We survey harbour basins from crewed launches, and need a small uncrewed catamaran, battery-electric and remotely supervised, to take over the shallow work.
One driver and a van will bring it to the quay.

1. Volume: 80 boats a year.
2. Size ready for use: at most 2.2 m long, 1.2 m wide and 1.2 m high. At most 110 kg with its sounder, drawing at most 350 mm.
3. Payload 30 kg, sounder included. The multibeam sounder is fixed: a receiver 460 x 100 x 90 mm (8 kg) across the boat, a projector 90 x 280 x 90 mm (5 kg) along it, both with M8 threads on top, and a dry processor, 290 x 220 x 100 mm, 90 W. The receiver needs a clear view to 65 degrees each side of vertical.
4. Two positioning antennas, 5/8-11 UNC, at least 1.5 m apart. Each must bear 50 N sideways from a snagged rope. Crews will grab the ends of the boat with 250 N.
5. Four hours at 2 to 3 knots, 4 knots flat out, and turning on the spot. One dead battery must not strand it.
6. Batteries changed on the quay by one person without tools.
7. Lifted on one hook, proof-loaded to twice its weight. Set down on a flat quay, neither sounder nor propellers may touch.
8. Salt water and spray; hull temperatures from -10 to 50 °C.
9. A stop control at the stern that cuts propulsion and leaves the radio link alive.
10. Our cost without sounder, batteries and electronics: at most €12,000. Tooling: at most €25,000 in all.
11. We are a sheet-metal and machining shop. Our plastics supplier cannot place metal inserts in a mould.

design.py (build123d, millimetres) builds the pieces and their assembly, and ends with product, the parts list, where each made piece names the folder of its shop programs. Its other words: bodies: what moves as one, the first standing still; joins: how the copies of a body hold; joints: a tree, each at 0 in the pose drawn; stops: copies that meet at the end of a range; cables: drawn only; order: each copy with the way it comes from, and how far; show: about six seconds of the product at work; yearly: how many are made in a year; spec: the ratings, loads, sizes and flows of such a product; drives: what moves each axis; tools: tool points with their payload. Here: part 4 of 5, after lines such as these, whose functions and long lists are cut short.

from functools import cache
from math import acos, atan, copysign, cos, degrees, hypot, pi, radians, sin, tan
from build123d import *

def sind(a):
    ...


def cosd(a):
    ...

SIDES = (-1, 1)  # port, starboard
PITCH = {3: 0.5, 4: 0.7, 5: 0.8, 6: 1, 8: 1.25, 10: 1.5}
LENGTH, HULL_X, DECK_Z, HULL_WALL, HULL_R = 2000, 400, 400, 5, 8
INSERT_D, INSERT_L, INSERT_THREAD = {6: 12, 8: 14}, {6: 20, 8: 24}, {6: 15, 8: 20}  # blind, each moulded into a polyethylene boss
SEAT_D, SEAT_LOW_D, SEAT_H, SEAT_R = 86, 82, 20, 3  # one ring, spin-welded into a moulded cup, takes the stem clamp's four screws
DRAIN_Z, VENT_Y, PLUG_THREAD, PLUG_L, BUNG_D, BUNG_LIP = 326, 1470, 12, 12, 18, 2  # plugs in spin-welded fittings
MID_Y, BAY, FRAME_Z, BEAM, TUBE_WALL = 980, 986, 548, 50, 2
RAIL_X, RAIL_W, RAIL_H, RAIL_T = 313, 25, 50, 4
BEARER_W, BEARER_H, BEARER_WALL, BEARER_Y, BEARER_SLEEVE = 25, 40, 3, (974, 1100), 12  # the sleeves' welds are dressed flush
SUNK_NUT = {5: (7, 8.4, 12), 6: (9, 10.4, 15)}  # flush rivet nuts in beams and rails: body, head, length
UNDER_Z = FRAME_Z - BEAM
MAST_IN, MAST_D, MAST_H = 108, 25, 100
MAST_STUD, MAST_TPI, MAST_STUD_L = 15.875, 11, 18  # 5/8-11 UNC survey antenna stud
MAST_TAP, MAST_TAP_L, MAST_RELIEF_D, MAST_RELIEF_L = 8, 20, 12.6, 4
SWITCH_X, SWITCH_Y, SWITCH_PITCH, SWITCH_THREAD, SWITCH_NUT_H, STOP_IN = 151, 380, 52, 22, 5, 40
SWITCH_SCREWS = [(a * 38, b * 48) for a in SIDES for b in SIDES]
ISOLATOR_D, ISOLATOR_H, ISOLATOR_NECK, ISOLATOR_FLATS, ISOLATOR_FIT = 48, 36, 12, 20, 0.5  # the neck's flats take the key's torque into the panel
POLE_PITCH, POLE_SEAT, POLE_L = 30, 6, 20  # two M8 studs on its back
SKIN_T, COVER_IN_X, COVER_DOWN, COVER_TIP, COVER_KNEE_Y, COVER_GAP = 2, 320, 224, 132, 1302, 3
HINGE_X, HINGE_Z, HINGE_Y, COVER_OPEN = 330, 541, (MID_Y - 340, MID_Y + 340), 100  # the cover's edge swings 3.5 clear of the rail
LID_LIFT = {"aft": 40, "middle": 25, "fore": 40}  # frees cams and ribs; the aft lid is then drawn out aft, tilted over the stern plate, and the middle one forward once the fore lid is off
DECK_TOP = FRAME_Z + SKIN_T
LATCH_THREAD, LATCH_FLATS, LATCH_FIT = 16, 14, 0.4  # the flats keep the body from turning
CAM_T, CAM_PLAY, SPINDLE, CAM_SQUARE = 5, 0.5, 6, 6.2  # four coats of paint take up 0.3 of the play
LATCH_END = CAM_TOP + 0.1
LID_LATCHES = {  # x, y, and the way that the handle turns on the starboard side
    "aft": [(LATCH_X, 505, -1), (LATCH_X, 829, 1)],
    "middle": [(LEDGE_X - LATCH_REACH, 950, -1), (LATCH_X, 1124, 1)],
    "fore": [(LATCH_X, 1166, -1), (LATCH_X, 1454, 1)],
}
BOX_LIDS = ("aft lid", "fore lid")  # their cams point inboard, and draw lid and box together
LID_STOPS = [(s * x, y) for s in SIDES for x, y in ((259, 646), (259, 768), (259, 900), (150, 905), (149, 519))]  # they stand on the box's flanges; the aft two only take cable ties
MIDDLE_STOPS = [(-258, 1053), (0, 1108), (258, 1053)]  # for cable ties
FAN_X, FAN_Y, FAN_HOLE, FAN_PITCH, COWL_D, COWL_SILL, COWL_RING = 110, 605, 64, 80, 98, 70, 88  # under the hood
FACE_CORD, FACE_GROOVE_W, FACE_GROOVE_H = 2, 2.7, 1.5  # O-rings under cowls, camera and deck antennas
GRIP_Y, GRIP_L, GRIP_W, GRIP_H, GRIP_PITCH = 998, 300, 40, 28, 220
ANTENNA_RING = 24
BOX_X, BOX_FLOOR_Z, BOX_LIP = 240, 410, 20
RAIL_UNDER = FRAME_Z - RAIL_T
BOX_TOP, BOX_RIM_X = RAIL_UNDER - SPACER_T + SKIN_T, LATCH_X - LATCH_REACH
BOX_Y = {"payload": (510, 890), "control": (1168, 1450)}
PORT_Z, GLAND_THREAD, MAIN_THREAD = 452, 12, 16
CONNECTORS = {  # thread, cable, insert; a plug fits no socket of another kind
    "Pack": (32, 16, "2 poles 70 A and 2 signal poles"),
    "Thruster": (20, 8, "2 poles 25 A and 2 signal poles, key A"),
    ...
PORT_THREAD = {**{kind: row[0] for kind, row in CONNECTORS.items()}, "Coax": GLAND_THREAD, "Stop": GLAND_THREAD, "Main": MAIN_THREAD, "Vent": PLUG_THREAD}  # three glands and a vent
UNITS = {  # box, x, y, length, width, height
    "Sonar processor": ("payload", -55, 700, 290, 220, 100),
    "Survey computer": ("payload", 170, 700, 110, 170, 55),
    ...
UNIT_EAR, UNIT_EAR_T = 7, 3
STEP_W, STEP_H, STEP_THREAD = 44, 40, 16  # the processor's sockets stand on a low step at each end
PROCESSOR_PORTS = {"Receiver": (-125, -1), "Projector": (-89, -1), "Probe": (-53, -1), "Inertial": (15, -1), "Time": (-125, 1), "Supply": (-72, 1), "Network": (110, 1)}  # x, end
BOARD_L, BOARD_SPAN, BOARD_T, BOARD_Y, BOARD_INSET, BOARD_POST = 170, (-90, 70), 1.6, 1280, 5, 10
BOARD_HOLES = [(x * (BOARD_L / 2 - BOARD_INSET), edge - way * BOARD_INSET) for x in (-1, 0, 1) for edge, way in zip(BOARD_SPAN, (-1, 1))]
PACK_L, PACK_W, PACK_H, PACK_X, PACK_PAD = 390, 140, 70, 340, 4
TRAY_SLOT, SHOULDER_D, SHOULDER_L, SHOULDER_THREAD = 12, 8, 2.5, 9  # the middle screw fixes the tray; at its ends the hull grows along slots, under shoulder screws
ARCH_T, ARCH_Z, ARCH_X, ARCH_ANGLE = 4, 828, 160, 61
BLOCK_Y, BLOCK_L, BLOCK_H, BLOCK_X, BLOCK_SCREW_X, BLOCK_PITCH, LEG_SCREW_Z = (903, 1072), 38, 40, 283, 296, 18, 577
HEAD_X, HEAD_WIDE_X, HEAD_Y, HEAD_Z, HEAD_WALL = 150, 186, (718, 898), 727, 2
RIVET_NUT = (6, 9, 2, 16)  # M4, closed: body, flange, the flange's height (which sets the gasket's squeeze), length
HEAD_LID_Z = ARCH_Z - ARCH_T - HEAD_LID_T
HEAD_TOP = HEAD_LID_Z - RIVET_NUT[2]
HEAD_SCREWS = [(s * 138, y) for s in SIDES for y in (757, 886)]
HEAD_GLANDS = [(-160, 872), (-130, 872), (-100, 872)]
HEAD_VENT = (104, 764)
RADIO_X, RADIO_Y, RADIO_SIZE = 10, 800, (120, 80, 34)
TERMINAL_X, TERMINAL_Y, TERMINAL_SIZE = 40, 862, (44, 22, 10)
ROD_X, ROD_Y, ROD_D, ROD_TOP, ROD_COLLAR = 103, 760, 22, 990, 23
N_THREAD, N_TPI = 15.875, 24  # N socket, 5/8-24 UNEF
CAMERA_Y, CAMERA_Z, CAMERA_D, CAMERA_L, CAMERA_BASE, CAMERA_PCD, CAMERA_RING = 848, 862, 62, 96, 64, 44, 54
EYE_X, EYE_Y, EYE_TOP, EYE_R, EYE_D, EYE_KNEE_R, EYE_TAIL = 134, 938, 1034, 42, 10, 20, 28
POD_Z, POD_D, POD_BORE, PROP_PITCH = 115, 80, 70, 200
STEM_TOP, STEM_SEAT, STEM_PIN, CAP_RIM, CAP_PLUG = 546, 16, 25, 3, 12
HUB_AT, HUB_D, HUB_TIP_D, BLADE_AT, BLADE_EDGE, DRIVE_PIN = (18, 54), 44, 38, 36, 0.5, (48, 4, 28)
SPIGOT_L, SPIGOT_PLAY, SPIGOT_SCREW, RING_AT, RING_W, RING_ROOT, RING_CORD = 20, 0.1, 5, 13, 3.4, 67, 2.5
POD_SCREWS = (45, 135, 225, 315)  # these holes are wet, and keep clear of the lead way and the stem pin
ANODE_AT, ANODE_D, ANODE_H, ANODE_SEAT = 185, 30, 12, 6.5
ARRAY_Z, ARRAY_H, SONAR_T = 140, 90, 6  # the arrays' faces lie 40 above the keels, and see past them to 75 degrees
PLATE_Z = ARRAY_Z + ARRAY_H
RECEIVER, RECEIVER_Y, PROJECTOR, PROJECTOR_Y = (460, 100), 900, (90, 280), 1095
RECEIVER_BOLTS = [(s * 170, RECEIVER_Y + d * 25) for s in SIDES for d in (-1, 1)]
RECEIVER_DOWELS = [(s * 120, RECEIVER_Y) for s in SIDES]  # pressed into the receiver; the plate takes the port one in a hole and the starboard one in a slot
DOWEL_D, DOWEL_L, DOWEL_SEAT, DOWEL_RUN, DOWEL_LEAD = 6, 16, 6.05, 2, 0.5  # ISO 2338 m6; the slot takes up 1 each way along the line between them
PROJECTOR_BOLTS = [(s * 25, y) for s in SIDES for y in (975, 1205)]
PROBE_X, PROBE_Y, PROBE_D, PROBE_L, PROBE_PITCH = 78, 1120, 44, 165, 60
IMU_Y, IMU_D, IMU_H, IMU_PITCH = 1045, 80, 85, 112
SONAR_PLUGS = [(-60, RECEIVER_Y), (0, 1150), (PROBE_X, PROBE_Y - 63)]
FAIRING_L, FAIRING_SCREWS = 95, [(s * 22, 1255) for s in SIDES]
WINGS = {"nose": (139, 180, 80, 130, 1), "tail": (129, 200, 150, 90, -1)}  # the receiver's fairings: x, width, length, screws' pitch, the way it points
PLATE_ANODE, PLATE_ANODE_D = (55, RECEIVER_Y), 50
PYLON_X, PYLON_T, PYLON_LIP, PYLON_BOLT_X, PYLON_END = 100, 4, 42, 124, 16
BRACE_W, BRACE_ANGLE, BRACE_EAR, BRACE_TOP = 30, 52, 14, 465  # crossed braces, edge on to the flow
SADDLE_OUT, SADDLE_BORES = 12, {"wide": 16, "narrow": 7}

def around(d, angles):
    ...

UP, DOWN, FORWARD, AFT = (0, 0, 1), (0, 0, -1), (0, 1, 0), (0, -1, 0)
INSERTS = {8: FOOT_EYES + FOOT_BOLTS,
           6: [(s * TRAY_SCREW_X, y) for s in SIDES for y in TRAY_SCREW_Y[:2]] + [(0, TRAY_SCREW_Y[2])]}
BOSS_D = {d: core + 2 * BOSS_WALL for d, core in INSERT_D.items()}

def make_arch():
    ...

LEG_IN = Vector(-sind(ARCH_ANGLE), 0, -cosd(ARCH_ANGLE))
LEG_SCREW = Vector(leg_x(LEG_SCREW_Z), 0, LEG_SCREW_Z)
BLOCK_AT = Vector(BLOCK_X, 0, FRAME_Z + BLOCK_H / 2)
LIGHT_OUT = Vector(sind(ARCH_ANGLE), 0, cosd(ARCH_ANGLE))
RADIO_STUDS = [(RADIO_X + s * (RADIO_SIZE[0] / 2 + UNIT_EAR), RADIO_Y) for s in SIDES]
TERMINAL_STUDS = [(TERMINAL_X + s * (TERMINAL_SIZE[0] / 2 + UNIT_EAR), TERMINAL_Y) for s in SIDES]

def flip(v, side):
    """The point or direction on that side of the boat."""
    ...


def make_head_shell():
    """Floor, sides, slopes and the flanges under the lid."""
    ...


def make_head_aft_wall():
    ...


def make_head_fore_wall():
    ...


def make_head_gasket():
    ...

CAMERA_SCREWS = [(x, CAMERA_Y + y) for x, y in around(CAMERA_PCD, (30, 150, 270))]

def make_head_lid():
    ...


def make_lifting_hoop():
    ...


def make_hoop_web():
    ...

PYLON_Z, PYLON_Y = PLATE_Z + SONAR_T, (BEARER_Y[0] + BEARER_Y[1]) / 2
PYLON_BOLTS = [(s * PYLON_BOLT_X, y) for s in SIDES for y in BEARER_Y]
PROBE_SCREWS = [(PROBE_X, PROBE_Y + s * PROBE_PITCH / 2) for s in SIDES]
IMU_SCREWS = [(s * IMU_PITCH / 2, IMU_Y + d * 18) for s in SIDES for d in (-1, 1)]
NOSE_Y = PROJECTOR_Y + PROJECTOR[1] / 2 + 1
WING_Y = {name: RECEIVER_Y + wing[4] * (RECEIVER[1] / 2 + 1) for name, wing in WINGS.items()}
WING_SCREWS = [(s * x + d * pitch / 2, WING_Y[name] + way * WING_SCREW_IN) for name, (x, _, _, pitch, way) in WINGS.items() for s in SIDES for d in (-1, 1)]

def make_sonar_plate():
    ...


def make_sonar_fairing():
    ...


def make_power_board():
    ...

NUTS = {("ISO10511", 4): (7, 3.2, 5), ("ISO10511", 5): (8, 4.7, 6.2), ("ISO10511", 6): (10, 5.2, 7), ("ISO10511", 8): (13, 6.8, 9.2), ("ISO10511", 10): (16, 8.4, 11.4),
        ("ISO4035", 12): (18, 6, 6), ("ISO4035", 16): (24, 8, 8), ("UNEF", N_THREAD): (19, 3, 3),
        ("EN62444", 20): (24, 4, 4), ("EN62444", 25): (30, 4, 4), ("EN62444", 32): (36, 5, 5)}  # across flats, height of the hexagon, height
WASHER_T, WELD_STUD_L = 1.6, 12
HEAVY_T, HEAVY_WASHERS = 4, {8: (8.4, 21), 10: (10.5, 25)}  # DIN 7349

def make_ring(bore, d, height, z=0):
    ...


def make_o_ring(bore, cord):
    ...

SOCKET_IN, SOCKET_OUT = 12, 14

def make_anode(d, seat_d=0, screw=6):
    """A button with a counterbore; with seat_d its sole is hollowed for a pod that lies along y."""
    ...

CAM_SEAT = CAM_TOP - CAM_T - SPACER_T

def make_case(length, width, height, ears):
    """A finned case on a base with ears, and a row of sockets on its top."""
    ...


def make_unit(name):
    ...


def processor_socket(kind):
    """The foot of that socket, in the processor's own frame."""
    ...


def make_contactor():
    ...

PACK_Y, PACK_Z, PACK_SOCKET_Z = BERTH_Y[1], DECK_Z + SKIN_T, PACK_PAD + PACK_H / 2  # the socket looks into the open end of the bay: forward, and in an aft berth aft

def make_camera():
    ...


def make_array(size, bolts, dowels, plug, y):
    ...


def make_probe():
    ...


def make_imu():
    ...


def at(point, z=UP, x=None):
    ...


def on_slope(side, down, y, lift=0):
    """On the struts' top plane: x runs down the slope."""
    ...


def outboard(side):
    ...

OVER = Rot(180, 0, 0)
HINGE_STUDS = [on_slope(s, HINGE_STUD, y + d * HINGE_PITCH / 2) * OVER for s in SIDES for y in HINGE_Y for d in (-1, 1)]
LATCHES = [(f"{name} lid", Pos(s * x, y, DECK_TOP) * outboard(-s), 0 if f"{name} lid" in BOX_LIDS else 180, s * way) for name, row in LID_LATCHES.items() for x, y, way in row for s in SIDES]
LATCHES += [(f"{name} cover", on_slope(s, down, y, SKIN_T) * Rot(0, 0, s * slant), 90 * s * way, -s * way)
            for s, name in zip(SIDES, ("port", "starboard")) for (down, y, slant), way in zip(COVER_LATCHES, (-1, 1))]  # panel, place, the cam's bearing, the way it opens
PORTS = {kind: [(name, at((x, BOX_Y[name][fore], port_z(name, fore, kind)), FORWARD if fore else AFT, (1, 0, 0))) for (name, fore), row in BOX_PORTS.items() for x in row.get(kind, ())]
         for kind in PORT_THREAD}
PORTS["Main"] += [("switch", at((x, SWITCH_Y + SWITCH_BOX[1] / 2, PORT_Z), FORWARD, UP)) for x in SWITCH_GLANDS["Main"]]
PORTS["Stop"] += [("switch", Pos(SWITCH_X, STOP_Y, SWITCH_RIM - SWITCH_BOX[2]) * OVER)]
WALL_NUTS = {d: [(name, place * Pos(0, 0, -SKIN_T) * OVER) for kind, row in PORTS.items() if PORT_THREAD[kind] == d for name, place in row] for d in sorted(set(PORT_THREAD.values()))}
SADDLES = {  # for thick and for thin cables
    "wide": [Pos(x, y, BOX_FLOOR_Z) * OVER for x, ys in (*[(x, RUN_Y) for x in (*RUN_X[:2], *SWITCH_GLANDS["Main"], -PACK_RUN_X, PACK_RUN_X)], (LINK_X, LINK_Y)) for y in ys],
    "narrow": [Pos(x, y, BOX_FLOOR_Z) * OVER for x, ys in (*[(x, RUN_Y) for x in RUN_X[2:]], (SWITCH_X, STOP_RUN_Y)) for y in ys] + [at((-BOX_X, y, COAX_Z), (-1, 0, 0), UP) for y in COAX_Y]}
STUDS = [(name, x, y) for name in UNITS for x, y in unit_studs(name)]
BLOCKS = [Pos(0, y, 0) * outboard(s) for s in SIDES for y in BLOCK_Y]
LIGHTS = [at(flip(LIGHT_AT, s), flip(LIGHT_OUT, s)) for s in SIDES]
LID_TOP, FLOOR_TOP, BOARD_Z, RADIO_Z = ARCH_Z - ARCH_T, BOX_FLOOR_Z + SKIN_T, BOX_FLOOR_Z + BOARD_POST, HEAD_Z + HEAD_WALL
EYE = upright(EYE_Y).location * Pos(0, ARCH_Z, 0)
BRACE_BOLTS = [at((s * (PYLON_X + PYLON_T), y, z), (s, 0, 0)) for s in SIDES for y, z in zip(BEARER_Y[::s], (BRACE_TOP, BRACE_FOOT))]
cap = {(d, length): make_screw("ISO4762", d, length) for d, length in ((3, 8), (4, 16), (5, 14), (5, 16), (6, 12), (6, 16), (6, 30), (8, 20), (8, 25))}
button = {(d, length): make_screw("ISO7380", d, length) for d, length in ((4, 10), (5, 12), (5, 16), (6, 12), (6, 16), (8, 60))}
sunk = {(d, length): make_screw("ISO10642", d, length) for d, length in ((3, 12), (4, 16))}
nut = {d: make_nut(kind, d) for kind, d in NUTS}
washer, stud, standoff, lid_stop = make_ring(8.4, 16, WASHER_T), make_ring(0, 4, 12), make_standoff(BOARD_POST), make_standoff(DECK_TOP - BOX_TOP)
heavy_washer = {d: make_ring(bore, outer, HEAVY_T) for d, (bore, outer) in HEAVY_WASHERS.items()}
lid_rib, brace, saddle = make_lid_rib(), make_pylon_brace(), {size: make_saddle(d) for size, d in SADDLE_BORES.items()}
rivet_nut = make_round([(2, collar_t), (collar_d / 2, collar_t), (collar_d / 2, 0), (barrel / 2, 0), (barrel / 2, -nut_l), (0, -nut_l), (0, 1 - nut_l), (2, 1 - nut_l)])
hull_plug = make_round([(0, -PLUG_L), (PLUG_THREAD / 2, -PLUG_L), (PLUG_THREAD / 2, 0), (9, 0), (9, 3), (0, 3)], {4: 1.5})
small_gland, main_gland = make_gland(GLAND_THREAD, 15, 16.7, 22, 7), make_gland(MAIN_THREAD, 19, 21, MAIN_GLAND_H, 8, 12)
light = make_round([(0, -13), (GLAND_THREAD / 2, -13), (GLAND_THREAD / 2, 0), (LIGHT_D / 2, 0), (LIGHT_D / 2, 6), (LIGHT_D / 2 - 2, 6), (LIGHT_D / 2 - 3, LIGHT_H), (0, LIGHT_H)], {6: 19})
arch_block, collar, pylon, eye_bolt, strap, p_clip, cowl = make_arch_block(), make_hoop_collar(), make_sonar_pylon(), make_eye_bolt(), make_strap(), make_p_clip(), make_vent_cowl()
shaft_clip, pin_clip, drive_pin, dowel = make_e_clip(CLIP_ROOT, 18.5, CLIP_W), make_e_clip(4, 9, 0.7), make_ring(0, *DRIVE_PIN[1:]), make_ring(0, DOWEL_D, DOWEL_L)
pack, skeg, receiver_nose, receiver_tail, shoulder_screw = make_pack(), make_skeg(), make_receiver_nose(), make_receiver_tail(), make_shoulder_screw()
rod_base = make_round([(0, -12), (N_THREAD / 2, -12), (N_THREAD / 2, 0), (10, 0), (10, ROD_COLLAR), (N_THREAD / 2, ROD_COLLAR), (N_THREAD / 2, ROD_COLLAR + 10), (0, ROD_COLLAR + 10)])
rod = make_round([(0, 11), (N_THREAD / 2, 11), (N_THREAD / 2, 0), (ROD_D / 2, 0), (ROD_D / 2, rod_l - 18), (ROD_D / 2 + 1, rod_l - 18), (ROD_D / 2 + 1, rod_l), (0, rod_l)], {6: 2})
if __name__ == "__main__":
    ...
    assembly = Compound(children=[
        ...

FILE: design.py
        Pos(*UNITS["Drive contactor"][1:3], FLOOR_TOP) * make_contactor(),  # Drive contactor-1
        Pos(*UNITS["Leak probe"][1:3], FLOOR_TOP) * make_unit("Leak probe"),  # Leak probe-1
        Pos(*UNITS["Payload probe"][1:3], FLOOR_TOP) * make_unit("Payload probe"),  # Payload probe-1
        *[Pos(x, BOARD_Y + y, BOX_FLOOR_Z) * standoff for x, y in BOARD_HOLES],  # Board standoff
        Pos(0, BOARD_Y, BOARD_Z) * make_power_board(),  # Power board-1
        *[Pos(x, BOARD_Y + y, BOARD_Z + BOARD_T) * cap[3, 8] for x, y in BOARD_HOLES],  # Board screw
        *[place * Pos(BLOCK_AT) * arch_block for place in BLOCKS],  # Arch block
        *[place * Pos(BLOCK_SCREW_X, s * BLOCK_PITCH / 2, RAIL_UNDER) * OVER * cap[6, 16] for place in BLOCKS for s in SIDES],  # Block screw
        Pos(0, 0, 0) * make_arch(),  # Arch-1
        *[place * at(LEG_SCREW, -LEG_IN) * button[6, 16] for place in BLOCKS],  # Leg screw
        Pos(0, 0, 0) * make_head_shell(),  # Head shell-1
        Pos(0, HEAD_Y[0], 0) * make_head_aft_wall(),  # Head aft wall-1
        Pos(0, HEAD_Y[1], 0) * Rot(0, 0, 180) * make_head_fore_wall(),  # Head fore wall-1
        Pos(0, 0, HEAD_TOP) * make_head_gasket(),  # Head gasket-1
        Pos(0, 0, HEAD_LID_Z) * make_head_lid(),  # Head lid-1
        *[Pos(x, y, HEAD_TOP) * rivet_nut for x, y in HEAD_SCREWS],  # Rivet nut
        *[Pos(x, y, ARCH_Z) * sunk[4, 16] for x, y in HEAD_SCREWS],  # Head screw
        Pos(RADIO_X, RADIO_Y, RADIO_Z) * make_case(*RADIO_SIZE, [(x - RADIO_X, 0) for x, _ in RADIO_STUDS]),  # Radio-1
        *[Pos(x, y, HEAD_Z) * stud for x, y in RADIO_STUDS],  # Radio stud
        *[Pos(x, y, RADIO_Z + UNIT_EAR_T) * nut[4] for x, y in RADIO_STUDS],  # Radio nut
        Pos(TERMINAL_X, TERMINAL_Y, RADIO_Z) * make_case(*TERMINAL_SIZE, [(x - TERMINAL_X, 0) for x, _ in TERMINAL_STUDS]),  # Light terminal-1
        *[Pos(x, y, HEAD_Z) * stud for x, y in TERMINAL_STUDS],  # Terminal stud
        *[Pos(x, y, RADIO_Z + UNIT_EAR_T) * nut[4] for x, y in TERMINAL_STUDS],  # Terminal nut
        *[Pos(x, y, HEAD_Z) * OVER * small_gland for x, y in HEAD_GLANDS],  # Head gland
        Pos(*HEAD_VENT, HEAD_Z) * OVER * hull_plug,  # Head vent-1
        *[Pos(x, y, HEAD_Z + HEAD_WALL) * nut[12] for x, y in (*HEAD_GLANDS, HEAD_VENT)],  # Head gland nut
        LIGHTS[0] * light,  # Port light-1
        LIGHTS[1] * light,  # Starboard light-1
        *[place * Pos(0, 0, -HEAD_WALL) * OVER * nut[12] for place in LIGHTS],  # Light nut
        *[Pos(s * ROD_X, ROD_Y, LID_TOP) * rod_base for s in SIDES],  # Rod socket
        *[Pos(s * ROD_X, ROD_Y, HEAD_LID_Z) * OVER * nut[N_THREAD] for s in SIDES],  # Rod socket nut
        *[Pos(s * ROD_X, ROD_Y, LID_TOP + ROD_COLLAR) * rod for s in SIDES],  # Rod antenna
        Pos(0, CAMERA_Y, LID_TOP) * make_camera(),  # Camera-1
        Pos(0, CAMERA_Y, LID_TOP + FACE_GROOVE_H / 2) * make_o_ring(CAMERA_RING, FACE_CORD),  # Camera O-ring-1
        *[Pos(x, y, HEAD_LID_Z) * OVER * button[4, 10] for x, y in CAMERA_SCREWS],  # Camera screw
        EYE * make_lifting_hoop(),  # Lifting hoop-1
        EYE * make_hoop_web(),  # Hoop web-1
        *[Pos(s * EYE_X, EYE_Y, ARCH_Z) * collar for s in SIDES],  # Hoop collar
        *[Pos(s * EYE_X, EYE_Y, LID_TOP) * OVER * heavy_washer[10] for s in SIDES],  # Hoop washer
        *[Pos(s * EYE_X, EYE_Y, LID_TOP - HEAVY_T) * OVER * nut[10] for s in SIDES],  # Hoop nut
        *[Pos(s * PYLON_X, PYLON_Y, PYLON_Z) * outboard(s) * pylon for s in SIDES],  # Sonar pylon
        *[at((s * PYLON_X, y, BRACE_TOP), (-s, 0, 0), DOWN) * brace for s, y in zip(SIDES, BEARER_Y[::-1])],  # Pylon brace
        *[place * cap[6, 16] for place in BRACE_BOLTS],  # Brace bolt
        *[place * Pos(0, 0, -2 * PYLON_T) * OVER * nut[6] for place in BRACE_BOLTS],  # Brace nut
        *[Pos(x, y, UNDER_Z + BEARER_H) * washer for x, y in PYLON_BOLTS],  # Bearer washer
        *[Pos(x, y, UNDER_Z + BEARER_H + WASHER_T) * button[8, 60] for x, y in PYLON_BOLTS],  # Bearer bolt
        *[Pos(x, y, z) * OVER * nut[8] for z in (UNDER_Z - PYLON_T, PLATE_Z) for x, y in PYLON_BOLTS],  # Pylon nut
        *[Pos(x, y, PYLON_Z + PYLON_T) * cap[8, 25] for x, y in PYLON_BOLTS],  # Pylon bolt
        Pos(0, 0, PLATE_Z) * make_sonar_plate(),  # Sonar plate-1
        Pos(0, RECEIVER_Y, ARRAY_Z) * make_array(RECEIVER, RECEIVER_BOLTS, RECEIVER_DOWELS, SONAR_PLUGS[0], RECEIVER_Y),  # Sonar receiver-1
        Pos(0, PROJECTOR_Y, ARRAY_Z) * make_array(PROJECTOR, PROJECTOR_BOLTS, (), SONAR_PLUGS[1], PROJECTOR_Y),  # Sonar projector-1
        *[Pos(x, y, PYLON_Z - DOWEL_L) * dowel for x, y in RECEIVER_DOWELS],  # Array dowel
        *[Pos(x, y, PYLON_Z) * cap[8, 20] for x, y in RECEIVER_BOLTS + PROJECTOR_BOLTS],  # Array bolt
        Pos(PROBE_X, PROBE_Y, PLATE_Z) * make_probe(),  # Sound speed probe-1
        Pos(0, IMU_Y, PYLON_Z) * make_imu(),  # Inertial unit-1
        *[Pos(x, y, PYLON_Z + 6) * cap[6, 12] for x, y in IMU_SCREWS],  # Inertial screw
        Pos(0, NOSE_Y, ARRAY_Z) * make_sonar_fairing(),  # Sonar fairing-1
        *[Pos(s * WINGS["nose"][0], WING_Y["nose"], ARRAY_Z) * receiver_nose for s in SIDES],  # Receiver nose
        *[Pos(s * WINGS["tail"][0], WING_Y["tail"], ARRAY_Z) * Rot(0, 0, 180) * receiver_tail for s in SIDES],  # Receiver tail
        *[Pos(x, y, PLATE_Z) * make_ring(5, 6, 8, -8) for x, y in FAIRING_SCREWS + WING_SCREWS],  # Fairing insert
        *[Pos(x, y, PYLON_Z) * cap[5, 14] for x, y in PROBE_SCREWS + FAIRING_SCREWS + WING_SCREWS],  # Plate screw
        Pos(*PLATE_ANODE, PYLON_Z) * make_anode(PLATE_ANODE_D),  # Plate anode-1
        Pos(*PLATE_ANODE, PYLON_Z + ANODE_SEAT) * cap[6, 12],  # Plate anode screw-1
    ])


# ---------------------------------------------------------------- product

YEARLY = 80
BLACK, ORANGE, PALE, STEEL = "#18191b paint", "#f4600f paint", "#d6d7d8 paint", "stainless steel"
SECTION, SHEET, BAR, STAINLESS = "aluminium 6063-T6", "aluminium 5052-H32", "aluminium 6061-T6", "stainless steel 316"


def made(material, finish, *names):
    return {name: {"folder": name.lower().replace(" ", "_"), "material": material, "finish": finish} for name in names}


def standard(name, *names, finish=STEEL):
    return {n: {"bought": name, "finish": finish} for n in names}


def thread(male, d, pitch, start, end):
    start, end = ((0, 0, p) if isinstance(p, (int, float)) else p for p in (start, end))
    return {"male": male, "d": d, "pitch": pitch, "from": list(start), "to": list(end)}


def tapped(d, places, z0, z1):
    return [thread(False, d, PITCH[d], (x, y, z0), (x, y, z1)) for x, y in places]


def bought(name, finish, grams, *threads, material=None):
    return {"bought": name, "finish": finish, "grams": grams, **({"threads": list(threads)} if threads else {}), **({"material": material} if material else {})}


def each(name, numbers):
    return [f"{name}-{k}" for k in (range(1, numbers + 1) if isinstance(numbers, int) else numbers)]


def share(name, count, k):
    """The copies that belong to the k-th (from 0) of several like places."""
    return each(name, range(k * count + 1, (k + 1) * count + 1))


def hull_fixings(part, k):
    return [*share(f"Frame {part}", len(INSERTS[8]), k), *share(f"Deck {part}", len(INSERTS[6]), k)]


BOSS = {d: f"flush spin-weld boss {BOSS_D[d]} mm, HDPE, with a moulded-in blind M{d} x {INSERT_L[d]} insert of stainless 316" for d in INSERTS}
MOTOR = "frameless brushless motor 70 x 42, 29.6 V 400 W, 3 N m at 1200 rpm"
LATCH = "quarter-turn lever latch, 16 mm body with flats, with friction seal and its own stops"
HINGE = "concealed friction hinge 2 N m, stainless, 100 degrees"
DISC = "multi-band positioning antenna 188 mm, 5/8-11 UNC, TNC"
PACK = "lithium-ion battery pack 29.6 V 915 Wh 60 A, IP67, with protection, thermistor and RS485"
ISOLATOR_NAME = "battery isolator switch 48 V 100 A with two M8 studs, keyed M22 neck with seal and removable key, IP67"
DARK, GREY = "#1b1c1e plastic", "#8d9196 paint"
pieces = {
    **made("HDPE", "#141517 plastic", "Pontoon", "Tow sleeve", "Clamp seat"),
    **made(SECTION, BLACK, "Aft beam", "Fore beam", "Aft strut", "Port strut", "Starboard strut", "Post", "Port rail", "Starboard rail", "Bearer", "Bearer sleeve", "Arm"),
    **made(SHEET, BLACK, "Shoulder plate", "Knee plate", "Aft foot", "Fore foot", "Ledge", "Keeper", "Nose plate", "Antenna pad", "Gusset", "Stern plate", "Bow plate", "Switch panel", "Port tray", "Starboard tray",
           "Payload box", "Payload aft wall", "Payload fore wall", "Control box", "Control aft wall", "Control fore wall", "Sonar pylon",
           "Head shell", "Head aft wall", "Head fore wall", "Head lid", "Pylon brace", "Left bracket", "Right bracket"),
    **made(SHEET, "#24262a paint", "Arch"),
    **made(SHEET, ORANGE, "Port cover", "Starboard cover"),
    **made(SHEET, PALE, "Aft lid", "Middle lid", "Fore lid", "Hood", "Hood back", "Lid rib"),
    **made(BAR, "#1c1d20 anodised aluminium", "Antenna post", "Arch block", "Stem clamp", "Pod body", "Pod tail", "Pod nose", "Sonar plate"),
    **made(BAR, "aluminium", "Stem", "Stem cap"),
    **made(STAINLESS, STEEL, "Lifting hoop", "Hoop web", "Hoop collar", "Propeller shaft", "Bearing retainer", "Foot sleeve"),
    **made(STAINLESS, "#3a3b38 paint", "Cable hanger"),
    **made("acetal (POM)", DARK, "Clamp pad"),
    **made("PA12", DARK, "Sonar fairing", "Skeg"),
    **made("ASA", DARK, "Receiver nose", "Receiver tail"),
    **made("PA12", "#f0560f plastic", "Propeller"),  # sintered and dyed
    **made("foam", "black foam", "Payload gasket", "Control gasket", "Head gasket"),
    **made("FR4", "green", "Power board"),
    **standard("ISO4762 M3x8", "Board screw", "Retainer screw", "Driver screw"),
    **standard("ISO4762 M4x16", "Skeg screw"), **standard("ISO4762 M5x16", "Pod anode screw"), **standard("ISO7380 M5x16", "Leaf screw"),
    **standard("ISO4762 M5x14", "Plate screw"), **standard("ISO4762 M6x12", "Inertial screw", "Plate anode screw"), **standard("ISO4762 M6x16", "Block screw", "Brace bolt"),
    **standard("ISO4762 M6x30", "Clamp screw", "Pinch screw"), **standard("ISO4762 M8x20", "Post screw", "Array bolt"),
    **standard("ISO4762 M8x25", "Foot bolt", "Pylon bolt"), **standard("ISO7380 M8x60", "Bearer bolt"), **standard("ISO7380 M4x10", "Cowl screw", "Camera screw", "Switch box screw"),
    **standard("ISO7380 M5x12", "Handle screw", "Hanger screw"), **standard("ISO7380 M6x12", "Tray screw", "Clip screw"),
    **standard("ISO7380 M6x16", "Leg screw", finish="blackened stainless steel"), **standard("ISO7380 M6x16", "Stern plate screw", "Bow plate screw"), **standard("ISO10642 M3x12", "Pod screw"),
    **standard("ISO10642 M4x16", "Box screw", "Head screw"), **standard("ISO4026 M5x12", "Stem pin"),
    **standard("ISO10511 M4", "Box nut", "Unit nut", "Radio nut", "Terminal nut"), **standard("ISO10511 M5", "Flap nut"), **standard("ISO10511 M6", "Pinch nut", "Cam nut", "Brace nut"),
    **standard("ISO10511 M8", "Propeller nut", "Pylon nut", "Pole nut"), **standard("ISO10511 M10", "Hoop nut"),
    **standard("ISO4035 M12x1.5", "Antenna nut", "Wall nut M12", "Head gland nut", "Light nut"), **standard("ISO4035 M16x1.5", "Wall nut M16"),
    **{f"Wall nut M{d}": bought(f"lock nut M{d} x 1.5, nickel-plated brass", "nickel", round(d * d / 65), thread(False, d, 1.5, 0, size[2]), material="brass C360")
       for (kind, d), size in NUTS.items() if kind == "EN62444"},
    **standard("ISO7089 M8", "Foot washer", "Bearer washer"), **standard("ISO2338 4x28", "Drive pin"), **standard(f"ISO2338 {DOWEL_D}x{DOWEL_L}", "Array dowel"),
    **standard("DIN6799 9", "Shaft clip"), **standard("DIN6799 4", "Pin clip"), **standard("BEARING 6001", "Inner ring", "Outer ring"),
    **standard("STUD M4x12", "Floor stud", "Radio stud", "Terminal stud"),
    **standard(f"ORING {RING_ROOT}x{RING_CORD}", "Pod O-ring", finish="black rubber NBR"), **standard(f"ORING {COWL_RING}x{FACE_CORD}", "Cowl O-ring", finish="black rubber EPDM"),
    **standard(f"ORING {ANTENNA_RING}x{FACE_CORD}", "Antenna O-ring", finish="black rubber EPDM"),
    **standard(f"ORING {CAMERA_RING}x{FACE_CORD}", "Camera O-ring", finish="black rubber EPDM"), **standard("GLAND M12", "Coax gland", "Stop gland", "Head gland", finish=DARK),
    "Shoulder screw": bought("slotted shoulder screw DIN 923 M6 x 2.5, stainless 316", STEEL, 6, thread(True, 6, 1, 0, -SHOULDER_THREAD), material=STAINLESS),
    "Pod anode": bought("zinc button anode 30 mm with hollow sole, M5", "zinc", 52, material="zinc"),
    "Plate anode": bought("zinc button anode 50 mm, M6", "zinc", 150, material="zinc"),
    "Cover stud": bought("capacitor-discharge weld stud ISO 13918 M5 x 12, aluminium", "aluminium", 0.7, thread(True, 5, 0.8, 1.5, WELD_STUD_L), material=SHEET),
    **{name: bought(f"blind clinch standoff M3 x {length}, stainless", STEEL, round(length / 15, 1), thread(False, 3, 0.5, length, SKIN_T), material=STAINLESS)
       for name, length in (("Board standoff", BOARD_POST), ("Lid stop", DECK_TOP - BOX_TOP))},
    **{name: bought(f"heavy washer DIN 7349 M{d}, stainless 316", STEEL, d + 2, material=STAINLESS) for name, d in (("Propeller washer", 8), ("Hoop washer", 10))},
    **{f"{size.title()} saddle": bought(f"bonded cable saddle with tie, for cables to {d} mm, nylon", DARK, 4, material="PA6") for size, d in SADDLE_BORES.items()},
    "Fairing insert": bought("knurled heat-set insert M5 x 8, stainless 316", STEEL, 0.6, thread(False, 5, 0.8, 0, -8), material=STAINLESS),
    "Deck grommet": bought("split cable grommet for three 6 mm cables, EPDM", "black rubber", 6, material="rubber EPDM"),
    "Light terminal": bought("terminal block, 2 poles with 3 ways each, 10 A", GREY, 15),
    "Frame insert": bought(BOSS[8], STEEL, 19, thread(False, 8, 1.25, 0, -INSERT_THREAD[8]), material=STAINLESS),
    "Frame boss": bought(BOSS[8], "#141517 plastic", 7, material="HDPE"),
    "Deck insert": bought(BOSS[6], STEEL, 13, thread(False, 6, 1, 0, -INSERT_THREAD[6]), material=STAINLESS),
    "Deck boss": bought(BOSS[6], "#141517 plastic", 5.5, material="HDPE"),
    "Seat bush": bought("knurled threaded bush M6 x 20 with a countersunk head, stainless 316", STEEL, 6, thread(False, 6, 1, 0, -SEAT_H), material=STAINLESS),
    "Rivet nut": bought("closed-end rivet nut M4, flat head, stainless 316", STEEL, 2, thread(False, 4, 0.7, RIVET_NUT[2], 1 - RIVET_NUT[3]), material=STAINLESS),
    **{name: bought(f"rivet nut M{d}, small countersunk head, stainless 316", STEEL, d - 3, thread(False, d, PITCH[d], 0, -SUNK_NUT[d][2]), material=STAINLESS)
       for name, d in (("Hanger nut", 5), ("Leaf nut", 5), ("Stern plate nut", 6), ("Bow plate nut", 6))},
    "Hull fitting": bought("spin-weld fitting M12 x 1.5, HDPE", "#141517 plastic", 3, thread(False, PLUG_THREAD, 1.5, 0, -PLUG_L - 2), material="HDPE"),
    "Drain plug": bought("drain plug M12 x 1.5 with O-ring, nylon", DARK, 3, thread(True, PLUG_THREAD, 1.5, 0, -PLUG_L), material="PA6"),
    **{name: bought("membrane vent M12 x 1.5 with O-ring, nylon", DARK, 3, thread(True, PLUG_THREAD, 1.5, 0, -PLUG_L), material="PA6") for name in ("Hull vent", "Head vent")},
    "Box vent": bought("high-flow membrane vent M12 x 1.5 with O-ring, 4 l/min at 7 kPa, IP68, nylon", DARK, 3, thread(True, PLUG_THREAD, 1.5, 0, -PLUG_L), material="PA6"),
    "Eye bolt": bought("eye bolt M8 x 25, stainless 316", STEEL, 67, thread(True, 8, 1.25, 0, -25), material=STAINLESS),
    "Slide washer": bought("polymer thrust washer 14 x 26 x 1.5, acetal", DARK, 0.8, material="acetal (POM)"),
    "Hanger pin": bought("grooved clevis pin 5 x 34, stainless 316", STEEL, 6, material=STAINLESS),
    "Antenna base": bought(DISC, "#34363a plastic", 330, thread(False, MAST_STUD, 25.4 / MAST_TPI, 0, MAST_STUD_L + 3)),
    "Antenna radome": bought(DISC, "#f1f0ec plastic", 120),
    "Stator": bought(MOTOR, "copper", 680),
    "Rotor": bought(MOTOR, "steel", 420),
    "Shaft seal": bought("radial shaft seal DIN 3760 12 x 22 x 5, NBR", "black rubber", 3, material="rubber NBR"),
    "Motor driver": bought("sensorless brushless motor driver 48 V 25 A with RS485, water sensor and keyed plugs, potted", "green plastic", 70),
    "Stem gland": bought("cable gland M16 x 1.5, IP68, long thread, with bend protection, nylon", DARK, 12, thread(True, MAIN_THREAD, 1.5, 0, -CAP_PLUG - CAP_RIM), material="PA6"),
    "Main gland": bought("cable gland M16 x 1.5, IP68, long thread, nylon", DARK, 8, thread(True, MAIN_THREAD, 1.5, 0, -12), material="PA6"),
    "Cable clip": bought("P-clip for 8 mm cable, nylon", DARK, 2, material="PA6"),
    **{name: bought(PACK, "#4a4d52 plastic", 6000, thread(True, PORT_THREAD["Pack"], 1, *[(0, PACK_L / 2 + y, PACK_SOCKET_Z) for y in (3, SOCKET_OUT)])) for name in ("Port battery", "Starboard battery")},
    "Battery strap": bought("webbing strap 25 mm with hooks and cam buckle", "#202226 fabric", 35, material="fabric"),
    "Hinge leaf": bought(HINGE, STEEL, 45),
    "Hinge flap": bought(HINGE, STEEL, 35),
    "Latch body": bought(LATCH, DARK, 8, thread(True, LATCH_THREAD, 1, 0, LATCH_END)),
    "Latch lever": bought(LATCH, DARK, 22, thread(True, SPINDLE, 1, CAM_SEAT, CAM_SEAT - 9)),
    "Latch ring": bought("ring nut M16 x 1, stainless", STEEL, 4, thread(False, LATCH_THREAD, 1, 0, 3.5), material=STAINLESS),
    "Latch cam": bought("flat cam 20 mm with 6 mm square hole, stainless", STEEL, 9, material=STAINLESS),
    "Cam spacer": bought("cam spacer 4 mm with 6 mm square hole, stainless", STEEL, 2.4, material=STAINLESS),
    "Filter fan": bought("filter fan 24 V 2 W under a tall splash cowl, IP56", "#c9cacb plastic", 150, *tapped(4, around(FAN_PITCH, (0, 180)), 0, 11)),
    "Air outlet": bought("outlet filter under a tall splash cowl, IP56", "#c9cacb plastic", 100, *tapped(4, around(FAN_PITCH, (0, 180)), 0, 11)),
    "Lid handle": bought("flat bow handle 300 mm, M5, polyamide", DARK, 95, *tapped(5, around(GRIP_PITCH, (0, 180)), 0, 14)),
    "Whip antenna": bought("VHF whip antenna 470 mm, M12 stud, grooved for an O-ring", DARK, 70, thread(True, GLAND_THREAD, 1.5, 0, -12)),
    "Puck antenna": bought("mobile data puck antenna 98 mm, M12 stud, grooved for an O-ring", "#26282b plastic", 180, thread(True, GLAND_THREAD, 1.5, 0, -12)),
    **{f"{kind} socket": bought(f"panel socket M{d}, IP68, {poles}", DARK, round(d * d / 18), thread(True, d, 1.5, 0, -SOCKET_IN), thread(True, d, 1, 3, SOCKET_OUT))
       for kind, (d, _, poles) in CONNECTORS.items()},
    **{f"{kind} plug": bought(f"cable plug M{d} with locking ring, IP68, {poles}, for {cable} mm cable", DARK, round(d * d / 13), thread(False, d, 1, 4, SOCKET_OUT))
       for kind, (d, cable, poles) in CONNECTORS.items()},
    "Parking socket": bought("blank parking socket M32, IP68, for a pack's plug", DARK, 30, thread(True, PORT_THREAD["Pack"], 1.5, 0, -SOCKET_IN), thread(True, PORT_THREAD["Pack"], 1, 3, SOCKET_OUT)),
    "Processor plug": bought("cable plug M16 with locking ring, keyed to its own socket of the sonar processor", DARK, 20, thread(False, STEP_THREAD, 1, 4, SOCKET_OUT)),
    "Switch box": bought("die-cast switch housing 90 x 110 x 70 with a seal in its rim, IP67", BLACK, 270, *tapped(4, SWITCH_SCREWS, 0, -12), material="aluminium A380"),
    "Drive contactor": bought("sealed contactor 48 V DC 80 A with blow-out magnets, coil 12 V 2.5 W", DARK, 190),
    "Battery isolator": bought(ISOLATOR_NAME, DARK, 160, thread(True, SWITCH_THREAD, 1, 0, ISOLATOR_NECK),
                               *[thread(True, 8, 1.25, *[(s * POLE_PITCH / 2, 0, -ISOLATOR_H - z) for z in (POLE_SEAT, POLE_L)]) for s in SIDES]),
    "Isolator key": bought(ISOLATOR_NAME, "#b0201a plastic", 10),
    "Cable lug": bought("tubular cable lug 10 mm2 M8, tinned copper", "tin", 6, material="copper"),
    "Stop button": bought("latching emergency stop button 22 mm, 1 NC, IP67", "#c0281e plastic", 50, thread(True, SWITCH_THREAD, 1, 0, -14)),
    "Switch nut": bought("ring nut M22 x 1, nylon", DARK, 2, thread(False, SWITCH_THREAD, 1, 0, SWITCH_NUT_H), material="PA6"),
    "Sonar processor": bought("multibeam sonar processor 24 V 90 W with time pulse input", "#3d5a80 paint", 4200,
                              *[thread(True, STEP_THREAD, 1, *[processor_socket(kind) + Vector(0, 0, z) for z in (3, SOCKET_OUT)]) for kind in PROCESSOR_PORTS]),
    "Survey computer": bought("fanless survey computer 24 V 25 W", GREY, 1000),
    "Vehicle computer": bought("vehicle computer 12 V 8 W with modem, ship identification receiver and RS485", GREY, 380),
    "Positioning receiver": bought("two-antenna positioning receiver 12 V 3 W with time pulse output", GREY, 190),
    "Converter 24 V": bought("isolated converter 18-36 V to 24 V 200 W", "aluminium", 260),
    "Converter 12 V": bought("isolated converter 18-36 V to 12 V 60 W", "aluminium", 170),
    "Ethernet switch": bought("Ethernet switch, 5 ports, 12 V 2 W", GREY, 130),
    **{name: bought("water probe with two stainless contacts", DARK, 15) for name in ("Leak probe", "Payload probe")},
    "Radio": bought("wireless LAN router 12 V 8 W with camera port", GREY, 260),
    "Port light": bought("LED side light red 12 V 1 W, smoked dome, M12 stud", "#1d1416 plastic", 55, thread(True, GLAND_THREAD, 1.5, 0, -13)),
    "Starboard light": bought("LED side light green 12 V 1 W, smoked dome, M12 stud", "#121d19 plastic", 55, thread(True, GLAND_THREAD, 1.5, 0, -13)),
    "Rod socket": bought("N bulkhead socket 50 ohm with O-ring, 5/8-24 UNEF", "nickel", 45, thread(True, N_THREAD, 25.4 / N_TPI, 0, -12), thread(True, N_THREAD, 25.4 / N_TPI, ROD_COLLAR, ROD_COLLAR + 10)),
    "Rod socket nut": bought("panel nut 5/8-24 UNEF", "nickel", 3, thread(False, N_THREAD, 25.4 / N_TPI, 0, 3)),
    "Rod antenna": bought("dual-band rod antenna 22 x 143, N plug", "#f1f0ec plastic", 60, thread(False, N_THREAD, 25.4 / N_TPI, 0, 11)),
    "Camera": bought("sealed network camera 12 V 4 W on a swivel foot", DARK, 380, *tapped(4, around(CAMERA_PCD, (30, 150, 270)), 0, 8)),
    "Sonar receiver": bought("multibeam receiver array 800 kHz, 1024 beams", "#2c2f33 plastic", 8000, *tapped(8, [(x, y - RECEIVER_Y) for x, y in RECEIVER_BOLTS], ARRAY_H, ARRAY_H - 16)),
    "Sonar projector": bought("multibeam projector array 350-800 kHz", "#2c2f33 plastic", 5000, *tapped(8, [(x, y - PROJECTOR_Y) for x, y in PROJECTOR_BOLTS], ARRAY_H, ARRAY_H - 16)),
    "Sound speed probe": bought("sound speed probe 44 x 165, in an acetal housing", DARK, 600, *tapped(5, around(PROBE_PITCH, (90, 270)), 0, -12)),

    "Inertial unit": bought("submersible inertial unit 24 V 4 W", "#3d5a80 paint", 650),
}
pieces["Parking nut"] = pieces["Wall nut M32"]
pieces["Antenna post"]["threads"] = [thread(True, MAST_STUD, 25.4 / MAST_TPI, MAST_H + MAST_RELIEF_L, MAST_H + MAST_STUD_L)]

SIDE_NAMES = ("port", "starboard")
PANEL_LATCHES = {panel: [k + 1 for k, latch in enumerate(LATCHES) if latch[0] == panel] for panel, *_ in LATCHES}
AFT_STOPS, OTHER_STOPS = each("Lid stop", len(LID_STOPS)), each("Lid stop", len(LID_STOPS + MIDDLE_STOPS))[len(LID_STOPS):]
bodies = {"frame": ["Pontoon-1"]}
for k, name in enumerate(SIDE_NAMES):
    bodies[f"{name} propeller"] = [f"{n}-{k + 1}" for n in ("Propeller shaft", "Rotor", "Shaft clip", "Drive pin", "Propeller", "Propeller washer", "Propeller nut")] + share("Inner ring", 2, k)
    bodies[f"{name} cover"] = [f"{name.title()} cover-1", *share("Hinge flap", 2, k), *share("Cover stud", 4, k), *share("Flap nut", 4, k)]
bodies["aft lid"] = ["Aft lid-1", "Hood-1", "Hood back-1", "Filter fan-1", "Air outlet-1", *share("Lid rib", 2, 0), *AFT_STOPS, *each("Cowl screw", 4), *each("Cowl O-ring", 2)]
bodies["middle lid"] = ["Middle lid-1", "Lid handle-1", *each("Handle screw", 2), *OTHER_STOPS]
bodies["fore lid"] = ["Fore lid-1", "Whip antenna-1", "Puck antenna-1", *share("Lid rib", 2, 1), *each("Antenna nut", 2), *each("Antenna O-ring", 2)]
for panel, numbers in PANEL_LATCHES.items():
    bodies[panel] += each("Latch body", numbers) + each("Latch ring", numbers)
    bodies.update({f"latch {k}": [f"Latch lever-{k}", f"Latch cam-{k}", f"Cam spacer-{k}", f"Cam nut-{k}"] for k in numbers})


def unlatched(panel):
    return {f"latch {k}": 90 * LATCHES[k - 1][3] for k in PANEL_LATCHES[panel]}


def way_of(place, axis="z"):
    return [round(v, 4) for v in getattr(place, axis + "_axis").direction]


joints = [{"name": f"{name} propeller", "type": "hinge", "on": "frame", "moves": f"{name} propeller", "at": [s * HULL_X, BLADE_AT, POD_Z], "axis": list(FORWARD)} for s, name in zip(SIDES, SIDE_NAMES)]
joints += [{"name": f"{name} cover", "type": "hinge", "on": "frame", "moves": f"{name} cover", "at": [s * HINGE_X, MID_Y, HINGE_Z], "axis": [0, -s, 0], "range": [0, COVER_OPEN],
            "after": unlatched(f"{name} cover"), "holds_by": [f"Hinge leaf-{s + 2}", f"Hinge flap-{s + 2}"]} for s, name in zip(SIDES, SIDE_NAMES)]
joints += [{"name": f"{name} lid", "type": "slide", "on": "frame", "moves": f"{name} lid", "at": [0, row[0][1], DECK_TOP], "axis": list(UP), "range": [0, LID_LIFT[name]], "loose": True,
            "after": {**unlatched(f"{name} lid"), **({**unlatched("fore lid"), "fore lid": LID_LIFT["fore"]} if name == "middle" else {})}} for name, row in LID_LATCHES.items()]
joints += [{"name": f"latch {k}", "type": "hinge", "on": panel, "moves": f"latch {k}", "at": list(place.position), "axis": way_of(place), "range": sorted((0, 90 * way)),
            "holds_by": [f"Latch body-{k}", f"Latch lever-{k}"]} for k, (panel, place, _, way) in enumerate(LATCHES, 1)]
stops = [{"joint": f"{name} cover", "at": angle, "between": [f"{name.title()} cover-1", f"{other}-{2 * k + 1}"]}
         for k, name in enumerate(SIDE_NAMES) for angle, other in ((0, "Keeper"), (COVER_OPEN, "Hinge leaf"))]

# The frame, the boxes, the hood and the lids' ribs are TIG welded in jigs; the tow sleeves are hot-gas welded, the hull fittings spin-welded, the covers' studs stud-welded.
# The hull's inserts come in bosses, and these and the clamp's seat are spin-welded into the moulded hull.
# Epoxy holds and seals stem and cap. Screws without a locknut are set with locking sealant, which also keeps salt water off their threads.
FORE_STRUTS, RAILS, BEAMS = ("Port strut-1", "Starboard strut-1"), ("Port rail-1", "Starboard rail-1"), ("Aft beam-1", "Fore beam-1")
FAIRINGS = ["Sonar fairing-1", *each("Receiver nose", 2), *each("Receiver tail", 2)]
welds = [("Hood-1", "Hood back-1"), ("Hood-1", "Aft lid-1"), ("Hood back-1", "Aft lid-1"), ("Lifting hoop-1", "Hoop web-1"), ("Switch panel-1", BEAMS[0])]
welds += [(name, lid) for k, lid in enumerate(("Aft lid-1", "Fore lid-1")) for name in share("Lid rib", 2, k)] + [("Lid rib-3", "Lid rib-4")]
BOX_BRACKETS = {box: share("Left bracket", 2, k) + share("Right bracket", 2, k) for k, box in enumerate(BOX_Y)}
welds += [(name, f"{box.title()} box-1") for box, names in BOX_BRACKETS.items() for name in names]
welds += [(f"{box} {trough}-1", f"{box} {end} wall-1") for box, trough in (("Payload", "box"), ("Control", "box"), ("Head", "shell")) for end in ("aft", "fore")]
joins = [["Payload gasket-1", "Payload box-1", "glue"], ["Control gasket-1", "Control box-1", "glue"], ["Head gasket-1", "Head shell-1", "glue"]]
WIDE_SADDLES = each("Wide saddle", len(SADDLES["wide"]))
joins += [[name, "Payload box-1", "glue"] for name in WIDE_SADDLES[:-2] + each("Narrow saddle", 8)] + [[name, "Control box-1", "glue"] for name in WIDE_SADDLES[-2:]]
joins += [["Deck grommet-1", RAILS[0], "glue"]] + [[name, "Head shell-1", "press"] for name in each("Radio stud", 2) + each("Terminal stud", 2)]
joins += [[name, host, "crimp"] for name, host in zip(each("Rivet nut", 4), ("Head shell-1", "Head fore wall-1") * 2)]
for k in (0, 1):
    n = k + 1
    for chain in ((BEAMS[0], f"Aft strut-{n}", f"Post-{n}", f"Aft foot-{n}"), (BEAMS[1], f"Shoulder plate-{n}", FORE_STRUTS[k], f"Knee plate-{n}", f"Post-{n + 2}", f"Fore foot-{n}")):
        welds += zip(chain, chain[1:])
    welds += [(f"Bearer sleeve-{j}", f"Bearer-{n}") for j in (n, n + 2)] + [(name, f"Pontoon-{n}") for name in (*share("Hull fitting", 2, k), *hull_fixings("boss", k), f"Clamp seat-{n}")]
    welds += [(name, f"{SIDE_NAMES[k].title()} cover-1") for name in share("Cover stud", 4, k)]
    joins += [[name, BEAMS[k], "crimp"] for name in share("Hanger nut", 4, k)] + [[name, RAILS[k], "crimp"] for name in share("Leaf nut", 4, k)]
    joins += [[name, BEAMS[k], "crimp"] for name in each(("Stern plate nut", "Bow plate nut")[k], 4)]
    welds += [(RAILS[k], other) for other in (*BEAMS, *each("Bearer", 2), f"Ledge-{n}")]
    welds += [(f"Keeper-{2 * k + 1}", f"Aft strut-{n}"), (f"Keeper-{2 * k + 2}", FORE_STRUTS[k]), (f"Tow sleeve-{n}", f"Pontoon-{n}"), (f"Hoop collar-{n}", "Lifting hoop-1")]
    for arm_name, gusset_name in zip(share("Arm", 2, k), share("Gusset", 2, k)):
        welds += [(arm_name, other) for other in (BEAMS[k], f"Nose plate-{n}", f"Antenna pad-{n}", gusset_name)] + [(gusset_name, BEAMS[k])]
    pressed = [(name, f"Propeller shaft-{n}") for name in (f"Rotor-{n}", f"Drive pin-{n}", *share("Inner ring", 2, k))]
    pressed += [(name, f"Pod tail-{n}") for name in share("Shaft seal", 2, k)] + [(name, f"Clamp seat-{n}") for name in share("Seat bush", 4, k)]
    pressed += [(f"Array dowel-{n}", "Sonar receiver-1"), *[(share("Fairing insert", 2, j)[k], name) for j, name in enumerate(FAIRINGS)]]
    joins += [[a, b, "press"] for a, b in pressed]
    joins += [[f"Stator-{n}", f"Pod body-{n}", "glue"], [f"Stem-{n}", f"Pod body-{n}", "glue"], [f"Stem cap-{n}", f"Stem-{n}", "glue"], [f"Stem clamp-{n}", f"Stem-{n}", "clamp"]]
    joins += [[name, f"{SIDE_NAMES[k].title()} tray-1", "tie"] for name in share("Battery strap", 2, k)]
joins += [[a, b, "weld"] for a, b in welds]
joins += [[f"Floor stud-{k}", UNITS[name][0].title() + " box-1", "press"] for k, (name, _, _) in enumerate(STUDS, 1)]
joins += [[name, host, "crimp"] for names, host in ((AFT_STOPS, "Aft lid-1"), (OTHER_STOPS, "Middle lid-1"), (each("Board standoff", 6), "Control box-1")) for name in names]


def put(names, way=UP, travel=40, **more):
    return {"put": [names] if isinstance(names, str) else list(names), "from": [round(v, 4) for v in way], "travel": travel, **more}


def lead_in(names, *moves):
    """Straight moves from the place outward."""
    return {"put": [names] if isinstance(names, str) else list(names), "path": [[round(v, 2) for v in move] for move in moves]}


def first(name):
    return {"put": [name]}


def group(name, *steps):
    return {"group": name, "steps": list(steps)}


def pontoon_steps(k):
    n = k + 1
    return [first(f"Pontoon-{n}"), put(hull_fixings("boss", k) + hull_fixings("insert", k)), put(f"@seat {n}"),
            put(f"Tow sleeve-{n}", (1, 0, 0), 190), put(f"Hull fitting-{2 * n - 1}", AFT), put(f"Hull fitting-{2 * n}"),
            put(f"Drain plug-{n}", AFT), put(f"Hull vent-{n}"), put(f"{SIDE_NAMES[k].title()} tray-1"), put([f"Tray screw-{n}", *share("Shoulder screw", 2, k)]),
            put(f"Parking socket-{n}", AFT), put(f"Parking nut-{n}", FORWARD), put(f"Pack plug-{n + 6}", AFT),
            put(share("Cable clip", 2, k)), put(share("Clip screw", 2, k)), put(f"{SIDE_NAMES[k].title()} battery-1"), {"put": share("Battery strap", 2, k), "in_place": "threaded"},
            put(f"Pack plug-{n + 4}", FORWARD)]


def frame_steps():
    steps = [first(BEAMS[0]), put(RAILS, FORWARD), put(each("Bearer", 2), DOWN), put(each("Bearer sleeve", 4)), put(BEAMS[1], FORWARD), put(each("Ledge", 2)), put("Switch panel-1", AFT)]
    for k, s in enumerate(SIDES):
        n, out = k + 1, (s, 0, 0)
        steps += [put(f"Aft strut-{n}", out), put(f"Shoulder plate-{n}", out), put(FORE_STRUTS[k], out), put(f"Knee plate-{n}", out), put([f"Post-{n}", f"Post-{n + 2}"], DOWN),
                  put([f"Aft foot-{n}", f"Fore foot-{n}"], DOWN), put(share("Keeper", 2, k), way_of(on_slope(s, 0, 0)))]
    for k, away in enumerate((AFT, FORWARD)):
        steps += [put(share("Arm", 2, k), UP, 60), put(f"Antenna pad-{k + 1}"), put(share("Gusset", 2, k)), put(f"Nose plate-{k + 1}", away)]
    return steps


def in_wall(rows, name, away):
    """The numbers of those rows (box, place) that lie in that box and look that way."""
    return [k for k, (box, place) in enumerate(rows, 1) if box == name and Vector(way_of(place)).dot(Vector(away)) > 0.5]


def port_steps(name, away, *nut_way):
    """One wall's sockets, glands and vent, and their nuts."""
    fittings = {kind: f"{kind} socket" if kind in CONNECTORS else f"{kind} gland" for kind in PORTS} | {"Vent": "Box vent"}
    outer = [copy for kind, rows in PORTS.items() for copy in each(fittings[kind], in_wall(rows, name, away))]
    return [put(outer, away, 70), lead_in([copy for d, rows in WALL_NUTS.items() for copy in each(f"Wall nut M{d}", in_wall(rows, name, -Vector(away)))], *nut_way)]


def box_steps(name):
    title, numbers = name.title(), [k for k, (unit, _, _) in enumerate(STUDS, 1) if UNITS[unit][0] == name]
    steps = [first(f"{title} box-1"), put(f"{title} aft wall-1", AFT), put(f"{title} fore wall-1", FORWARD), put(each("Floor stud", numbers), DOWN)]
    steps += [put(bracket, (s, 0, 0)) for bracket, s in zip(BOX_BRACKETS[name], (1, -1, -1, 1))]
    for away in (AFT, FORWARD):
        steps += port_steps(name, away, (0, -20 * away[1], 0), (0, 0, 130))
    steps += [put([f"{unit}-1" for unit, size in UNITS.items() if size[0] == name], UP, 140), put(each("Unit nut", numbers), UP, 140)]
    if name == "control":
        steps += [put(each("Board standoff", 6), DOWN), put("Power board-1", UP, 140), put(each("Board screw", 6), UP, 140), put(WIDE_SADDLES[-2:], DOWN)]
    else:
        steps += [put(each("Processor plug", len(PROCESSOR_PORTS)), UP, 100), put(WIDE_SADDLES[:-2] + each("Narrow saddle", 6), DOWN), put(each("Narrow saddle", (7, 8)), (-1, 0, 0))]
    return steps + [put(f"{title} gasket-1")]


def plug_step(kinds, away):
    names = [copy for kind in kinds for box in BOX_Y for copy in each(f"{kind} plug", in_wall(PORTS[kind], box, away))]
    return lead_in(names, (0, 20 * away[1], 0), (0, 0, -100))


def pod_steps(k):
    n, (thrust, front) = k + 1, (2 * k + 1, 2 * k + 2)
    ring = len(POD_SCREWS)
    radial = [put(name, (sind(a), 0, cosd(a))) for name, a in zip(share("Pod screw", 2 * ring, k), POD_SCREWS * 2)]
    return [group(f"shaft {n}", first(f"Propeller shaft-{n}"), put(f"Rotor-{n}", AFT, 170), put([f"Inner ring-{front}", f"Outer ring-{front}"], FORWARD)),
            group(f"tail {n}", first(f"Pod tail-{n}"), put(f"Shaft seal-{thrust}", FORWARD, 50), put(f"Shaft seal-{front}", FORWARD, 50), put(f"Pod O-ring-{thrust}", FORWARD)),
            group(f"rotor {n}", first(f"@shaft {n}"), put(f"Bearing retainer-{n}", AFT, 110), put([f"Inner ring-{thrust}", f"Outer ring-{thrust}"], AFT, 110), put(f"Shaft clip-{n}", DOWN),
                  put(f"@tail {n}", AFT, 110), put(share("Retainer screw", 3, k), FORWARD, 90)),
            group(f"pod {n}", first(f"Pod body-{n}"), put(f"Stem-{n}"), put(f"Stem pin-{n}", FORWARD), put(f"Stator-{n}", AFT, 90), put(f"@rotor {n}", AFT, 100), *radial[:ring],
                  put(f"Motor driver-{n}", FORWARD), put(share("Driver screw", 2, k), FORWARD), put(f"Pod O-ring-{front}", FORWARD), put(f"Pod nose-{n}", FORWARD, 50), *radial[ring:],
                  put(f"Stem cap-{n}"), put(f"Stem gland-{n}"), put(f"Drive pin-{n}", (1, 0, 0)),
                  put(f"Skeg-{n}", DOWN), put(share("Skeg screw", 2, k), DOWN, 80), put(f"Pod anode-{n}", (1, 0, 0)), put(f"Pod anode screw-{n}", (1, 0, 0)))]


def latch_steps(panel):
    """Body, lever and ring nut go into the loose panel."""
    numbers = PANEL_LATCHES[panel]
    normal = Vector(way_of(LATCHES[numbers[0] - 1][1]))
    return [*[put([f"Latch body-{k}", f"Latch lever-{k}"], normal) for k in numbers], put(each("Latch ring", numbers), -normal)]


def cam_steps(panel):
    numbers = PANEL_LATCHES[panel]
    stack = ("Cam spacer", "Latch cam", "Cam nut") if panel in BOX_LIDS else ("Latch cam", "Cam spacer", "Cam nut")
    if panel.endswith("lid"):
        xs = [LATCHES[k - 1][1].position.X for k in numbers]
        return [lead_in(f"{name}-{k}", (0, 0, -48), (copysign(RAIL_X - RAIL_W, x) - x, 0, 0), (0, -1600, 0)) for k, x in zip(numbers, xs) for name in stack]
    normal = Vector(way_of(LATCHES[numbers[0] - 1][1]))
    return [lead_in(f"{name}-{k}", normal * -56, (0, 30 * way, 0), (0, 0, -120)) for k, way in zip(numbers, (1, -1)) for name in stack]


def cover_steps(k):
    """The hinges are screwed to the rail from outside, and the cover is set on them while its inside is still open from below."""
    out, inward = (SIDES[k], 0, 0), Vector(way_of(HINGE_STUDS[4 * k]))
    return [put(share("Leaf nut", 4, k), out), *[put([f"Hinge leaf-{j}", f"Hinge flap-{j}"], out) for j in (2 * k + 1, 2 * k + 2)], put(share("Leaf screw", 4, k), out, 70),
            put(f"@{SIDE_NAMES[k]} cover", -inward, 60), put(share("Flap nut", 4, k), inward, 80), *cam_steps(f"{SIDE_NAMES[k]} cover")]


order = [
    *[group(f"seat {k + 1}", first(f"Clamp seat-{k + 1}"), put(share("Seat bush", 4, k), DOWN)) for k in (0, 1)],
    *[group(f"{name} pontoon", *pontoon_steps(k)) for k, name in enumerate(SIDE_NAMES)],
    *[group(f"{name} box", *box_steps(name)) for name in BOX_Y],
    *pod_steps(0), *pod_steps(1),
    group("switch box", first("Switch box-1"), *port_steps("switch", DOWN, (0, 0, 80)), *port_steps("switch", FORWARD, (0, -12, 0), (0, 0, 80))),
    *[group(f"fairing {k + 1}", first(name), put(share("Fairing insert", 2, k))) for k, name in enumerate(FAIRINGS)],
    group("receiver", first("Sonar receiver-1"), put(each("Array dowel", 2))),
    group("sounder", first("Sonar plate-1"), put(each("Sonar pylon", 2)), put(each("Pylon bolt", 4)), put(each("Pylon nut", range(5, 9)), DOWN),
          put("@receiver", DOWN, 60), put(["Sonar projector-1", "Sound speed probe-1"], DOWN, 60), put(each("Array bolt", 8)),
          *[put(f"@fairing {k + 1}", DOWN, 100) for k in range(len(FAIRINGS))], put(each("Plate screw", len(PROBE_SCREWS + FAIRING_SCREWS + WING_SCREWS))),
          put("Plate anode-1"), put("Plate anode screw-1"), put("Inertial unit-1"), put(each("Inertial screw", 4)), put("Pylon brace-1", FORWARD), put("Pylon brace-2", AFT),
          *[step for k, s in enumerate(SIDES) for step in (put(share("Brace bolt", 2, k), (s, 0, 0)), lead_in(share("Brace nut", 2, k)[0], (-9 * s, 0, 0), (0, -40 * s, 0)),
                                                           lead_in(share("Brace nut", 2, k)[1], (-9 * s, 0, 0), (0, 40 * s, 0)))]),
    group("aft lid", first("Aft lid-1"), put("Hood-1"), put("Hood back-1", AFT), put(share("Lid rib", 2, 0), DOWN), put(AFT_STOPS),
          lead_in(each("Cowl O-ring", 2), (0, 0, 30), (0, 400, 0)), lead_in(["Filter fan-1", "Air outlet-1"], (0, 0, 30), (0, 400, 0)), put(each("Cowl screw", 4), DOWN), *latch_steps("aft lid")),
    group("middle lid", first("Middle lid-1"), put(OTHER_STOPS), put("Lid handle-1"), put(each("Handle screw", 2), DOWN), *latch_steps("middle lid")),
    group("fore lid", first("Fore lid-1"), put("Lid rib-3", DOWN), put("Lid rib-4", DOWN), put(each("Antenna O-ring", 2)), put(["Whip antenna-1", "Puck antenna-1"]),
          put(each("Antenna nut", 2), DOWN), *latch_steps("fore lid")),
    *[group(f"{name} cover", first(f"{name.title()} cover-1"), put(share("Cover stud", 4, k), way_of(HINGE_STUDS[4 * k])), *latch_steps(f"{name} cover")) for k, name in enumerate(SIDE_NAMES)],
    group("eye", first("Lifting hoop-1"), put("Hoop web-1", FORWARD), put(each("Hoop collar", 2), DOWN)),
    group("head lid", first("Head lid-1"), put("Camera O-ring-1"), put("Camera-1"), put(each("Camera screw", 3), DOWN), put(each("Rod socket", 2)), put(each("Rod socket nut", 2), DOWN)),
    group("head", first("Head shell-1"), put(each("Radio stud", 2) + each("Terminal stud", 2), DOWN), put("Head aft wall-1", AFT), put("Head fore wall-1", FORWARD), put(each("Rivet nut", 4)),
          put([*each("Head gland", 3), "Head vent-1"], DOWN), lead_in(each("Head gland nut", 3), (0, 0, 20), (70, -40, 0), (0, 0, 100)), put("Head gland nut-4", UP, 100),
          *[step for k, name in enumerate(("Port light-1", "Starboard light-1")) for step in (put(name, way_of(LIGHTS[k])), lead_in(f"Light nut-{k + 1}", flip(LIGHT_OUT, SIDES[k]) * -14, (-60 * SIDES[k], 0, 0), (0, 0, 90)))],
          put(["Radio-1", "Light terminal-1"], UP, 100), put(each("Radio nut", 2) + each("Terminal nut", 2), UP, 100), put("Head gasket-1"), put("@head lid")),
    group("arch", first("Arch-1"), put("@head", AFT, 320), put(each("Head screw", 4)), put("@eye", UP, 60), put(each("Hoop washer", 2), DOWN), put(each("Hoop nut", 2), DOWN), put(each("Rod antenna", 2))),
    group("frame", *frame_steps()),
    first("@frame"),
    put(each("Arch block", 4), UP, 50), put(each("Block screw", 8), DOWN, 70), lead_in("Deck grommet-1", (14, 0, 0), (0, 0, 40)),
    put(each("Stern plate nut", 4)), put("Stern plate-1"), put(each("Stern plate screw", 4)), put(each("Bow plate nut", 4)), put("Bow plate-1"), put(each("Bow plate screw", 4)),
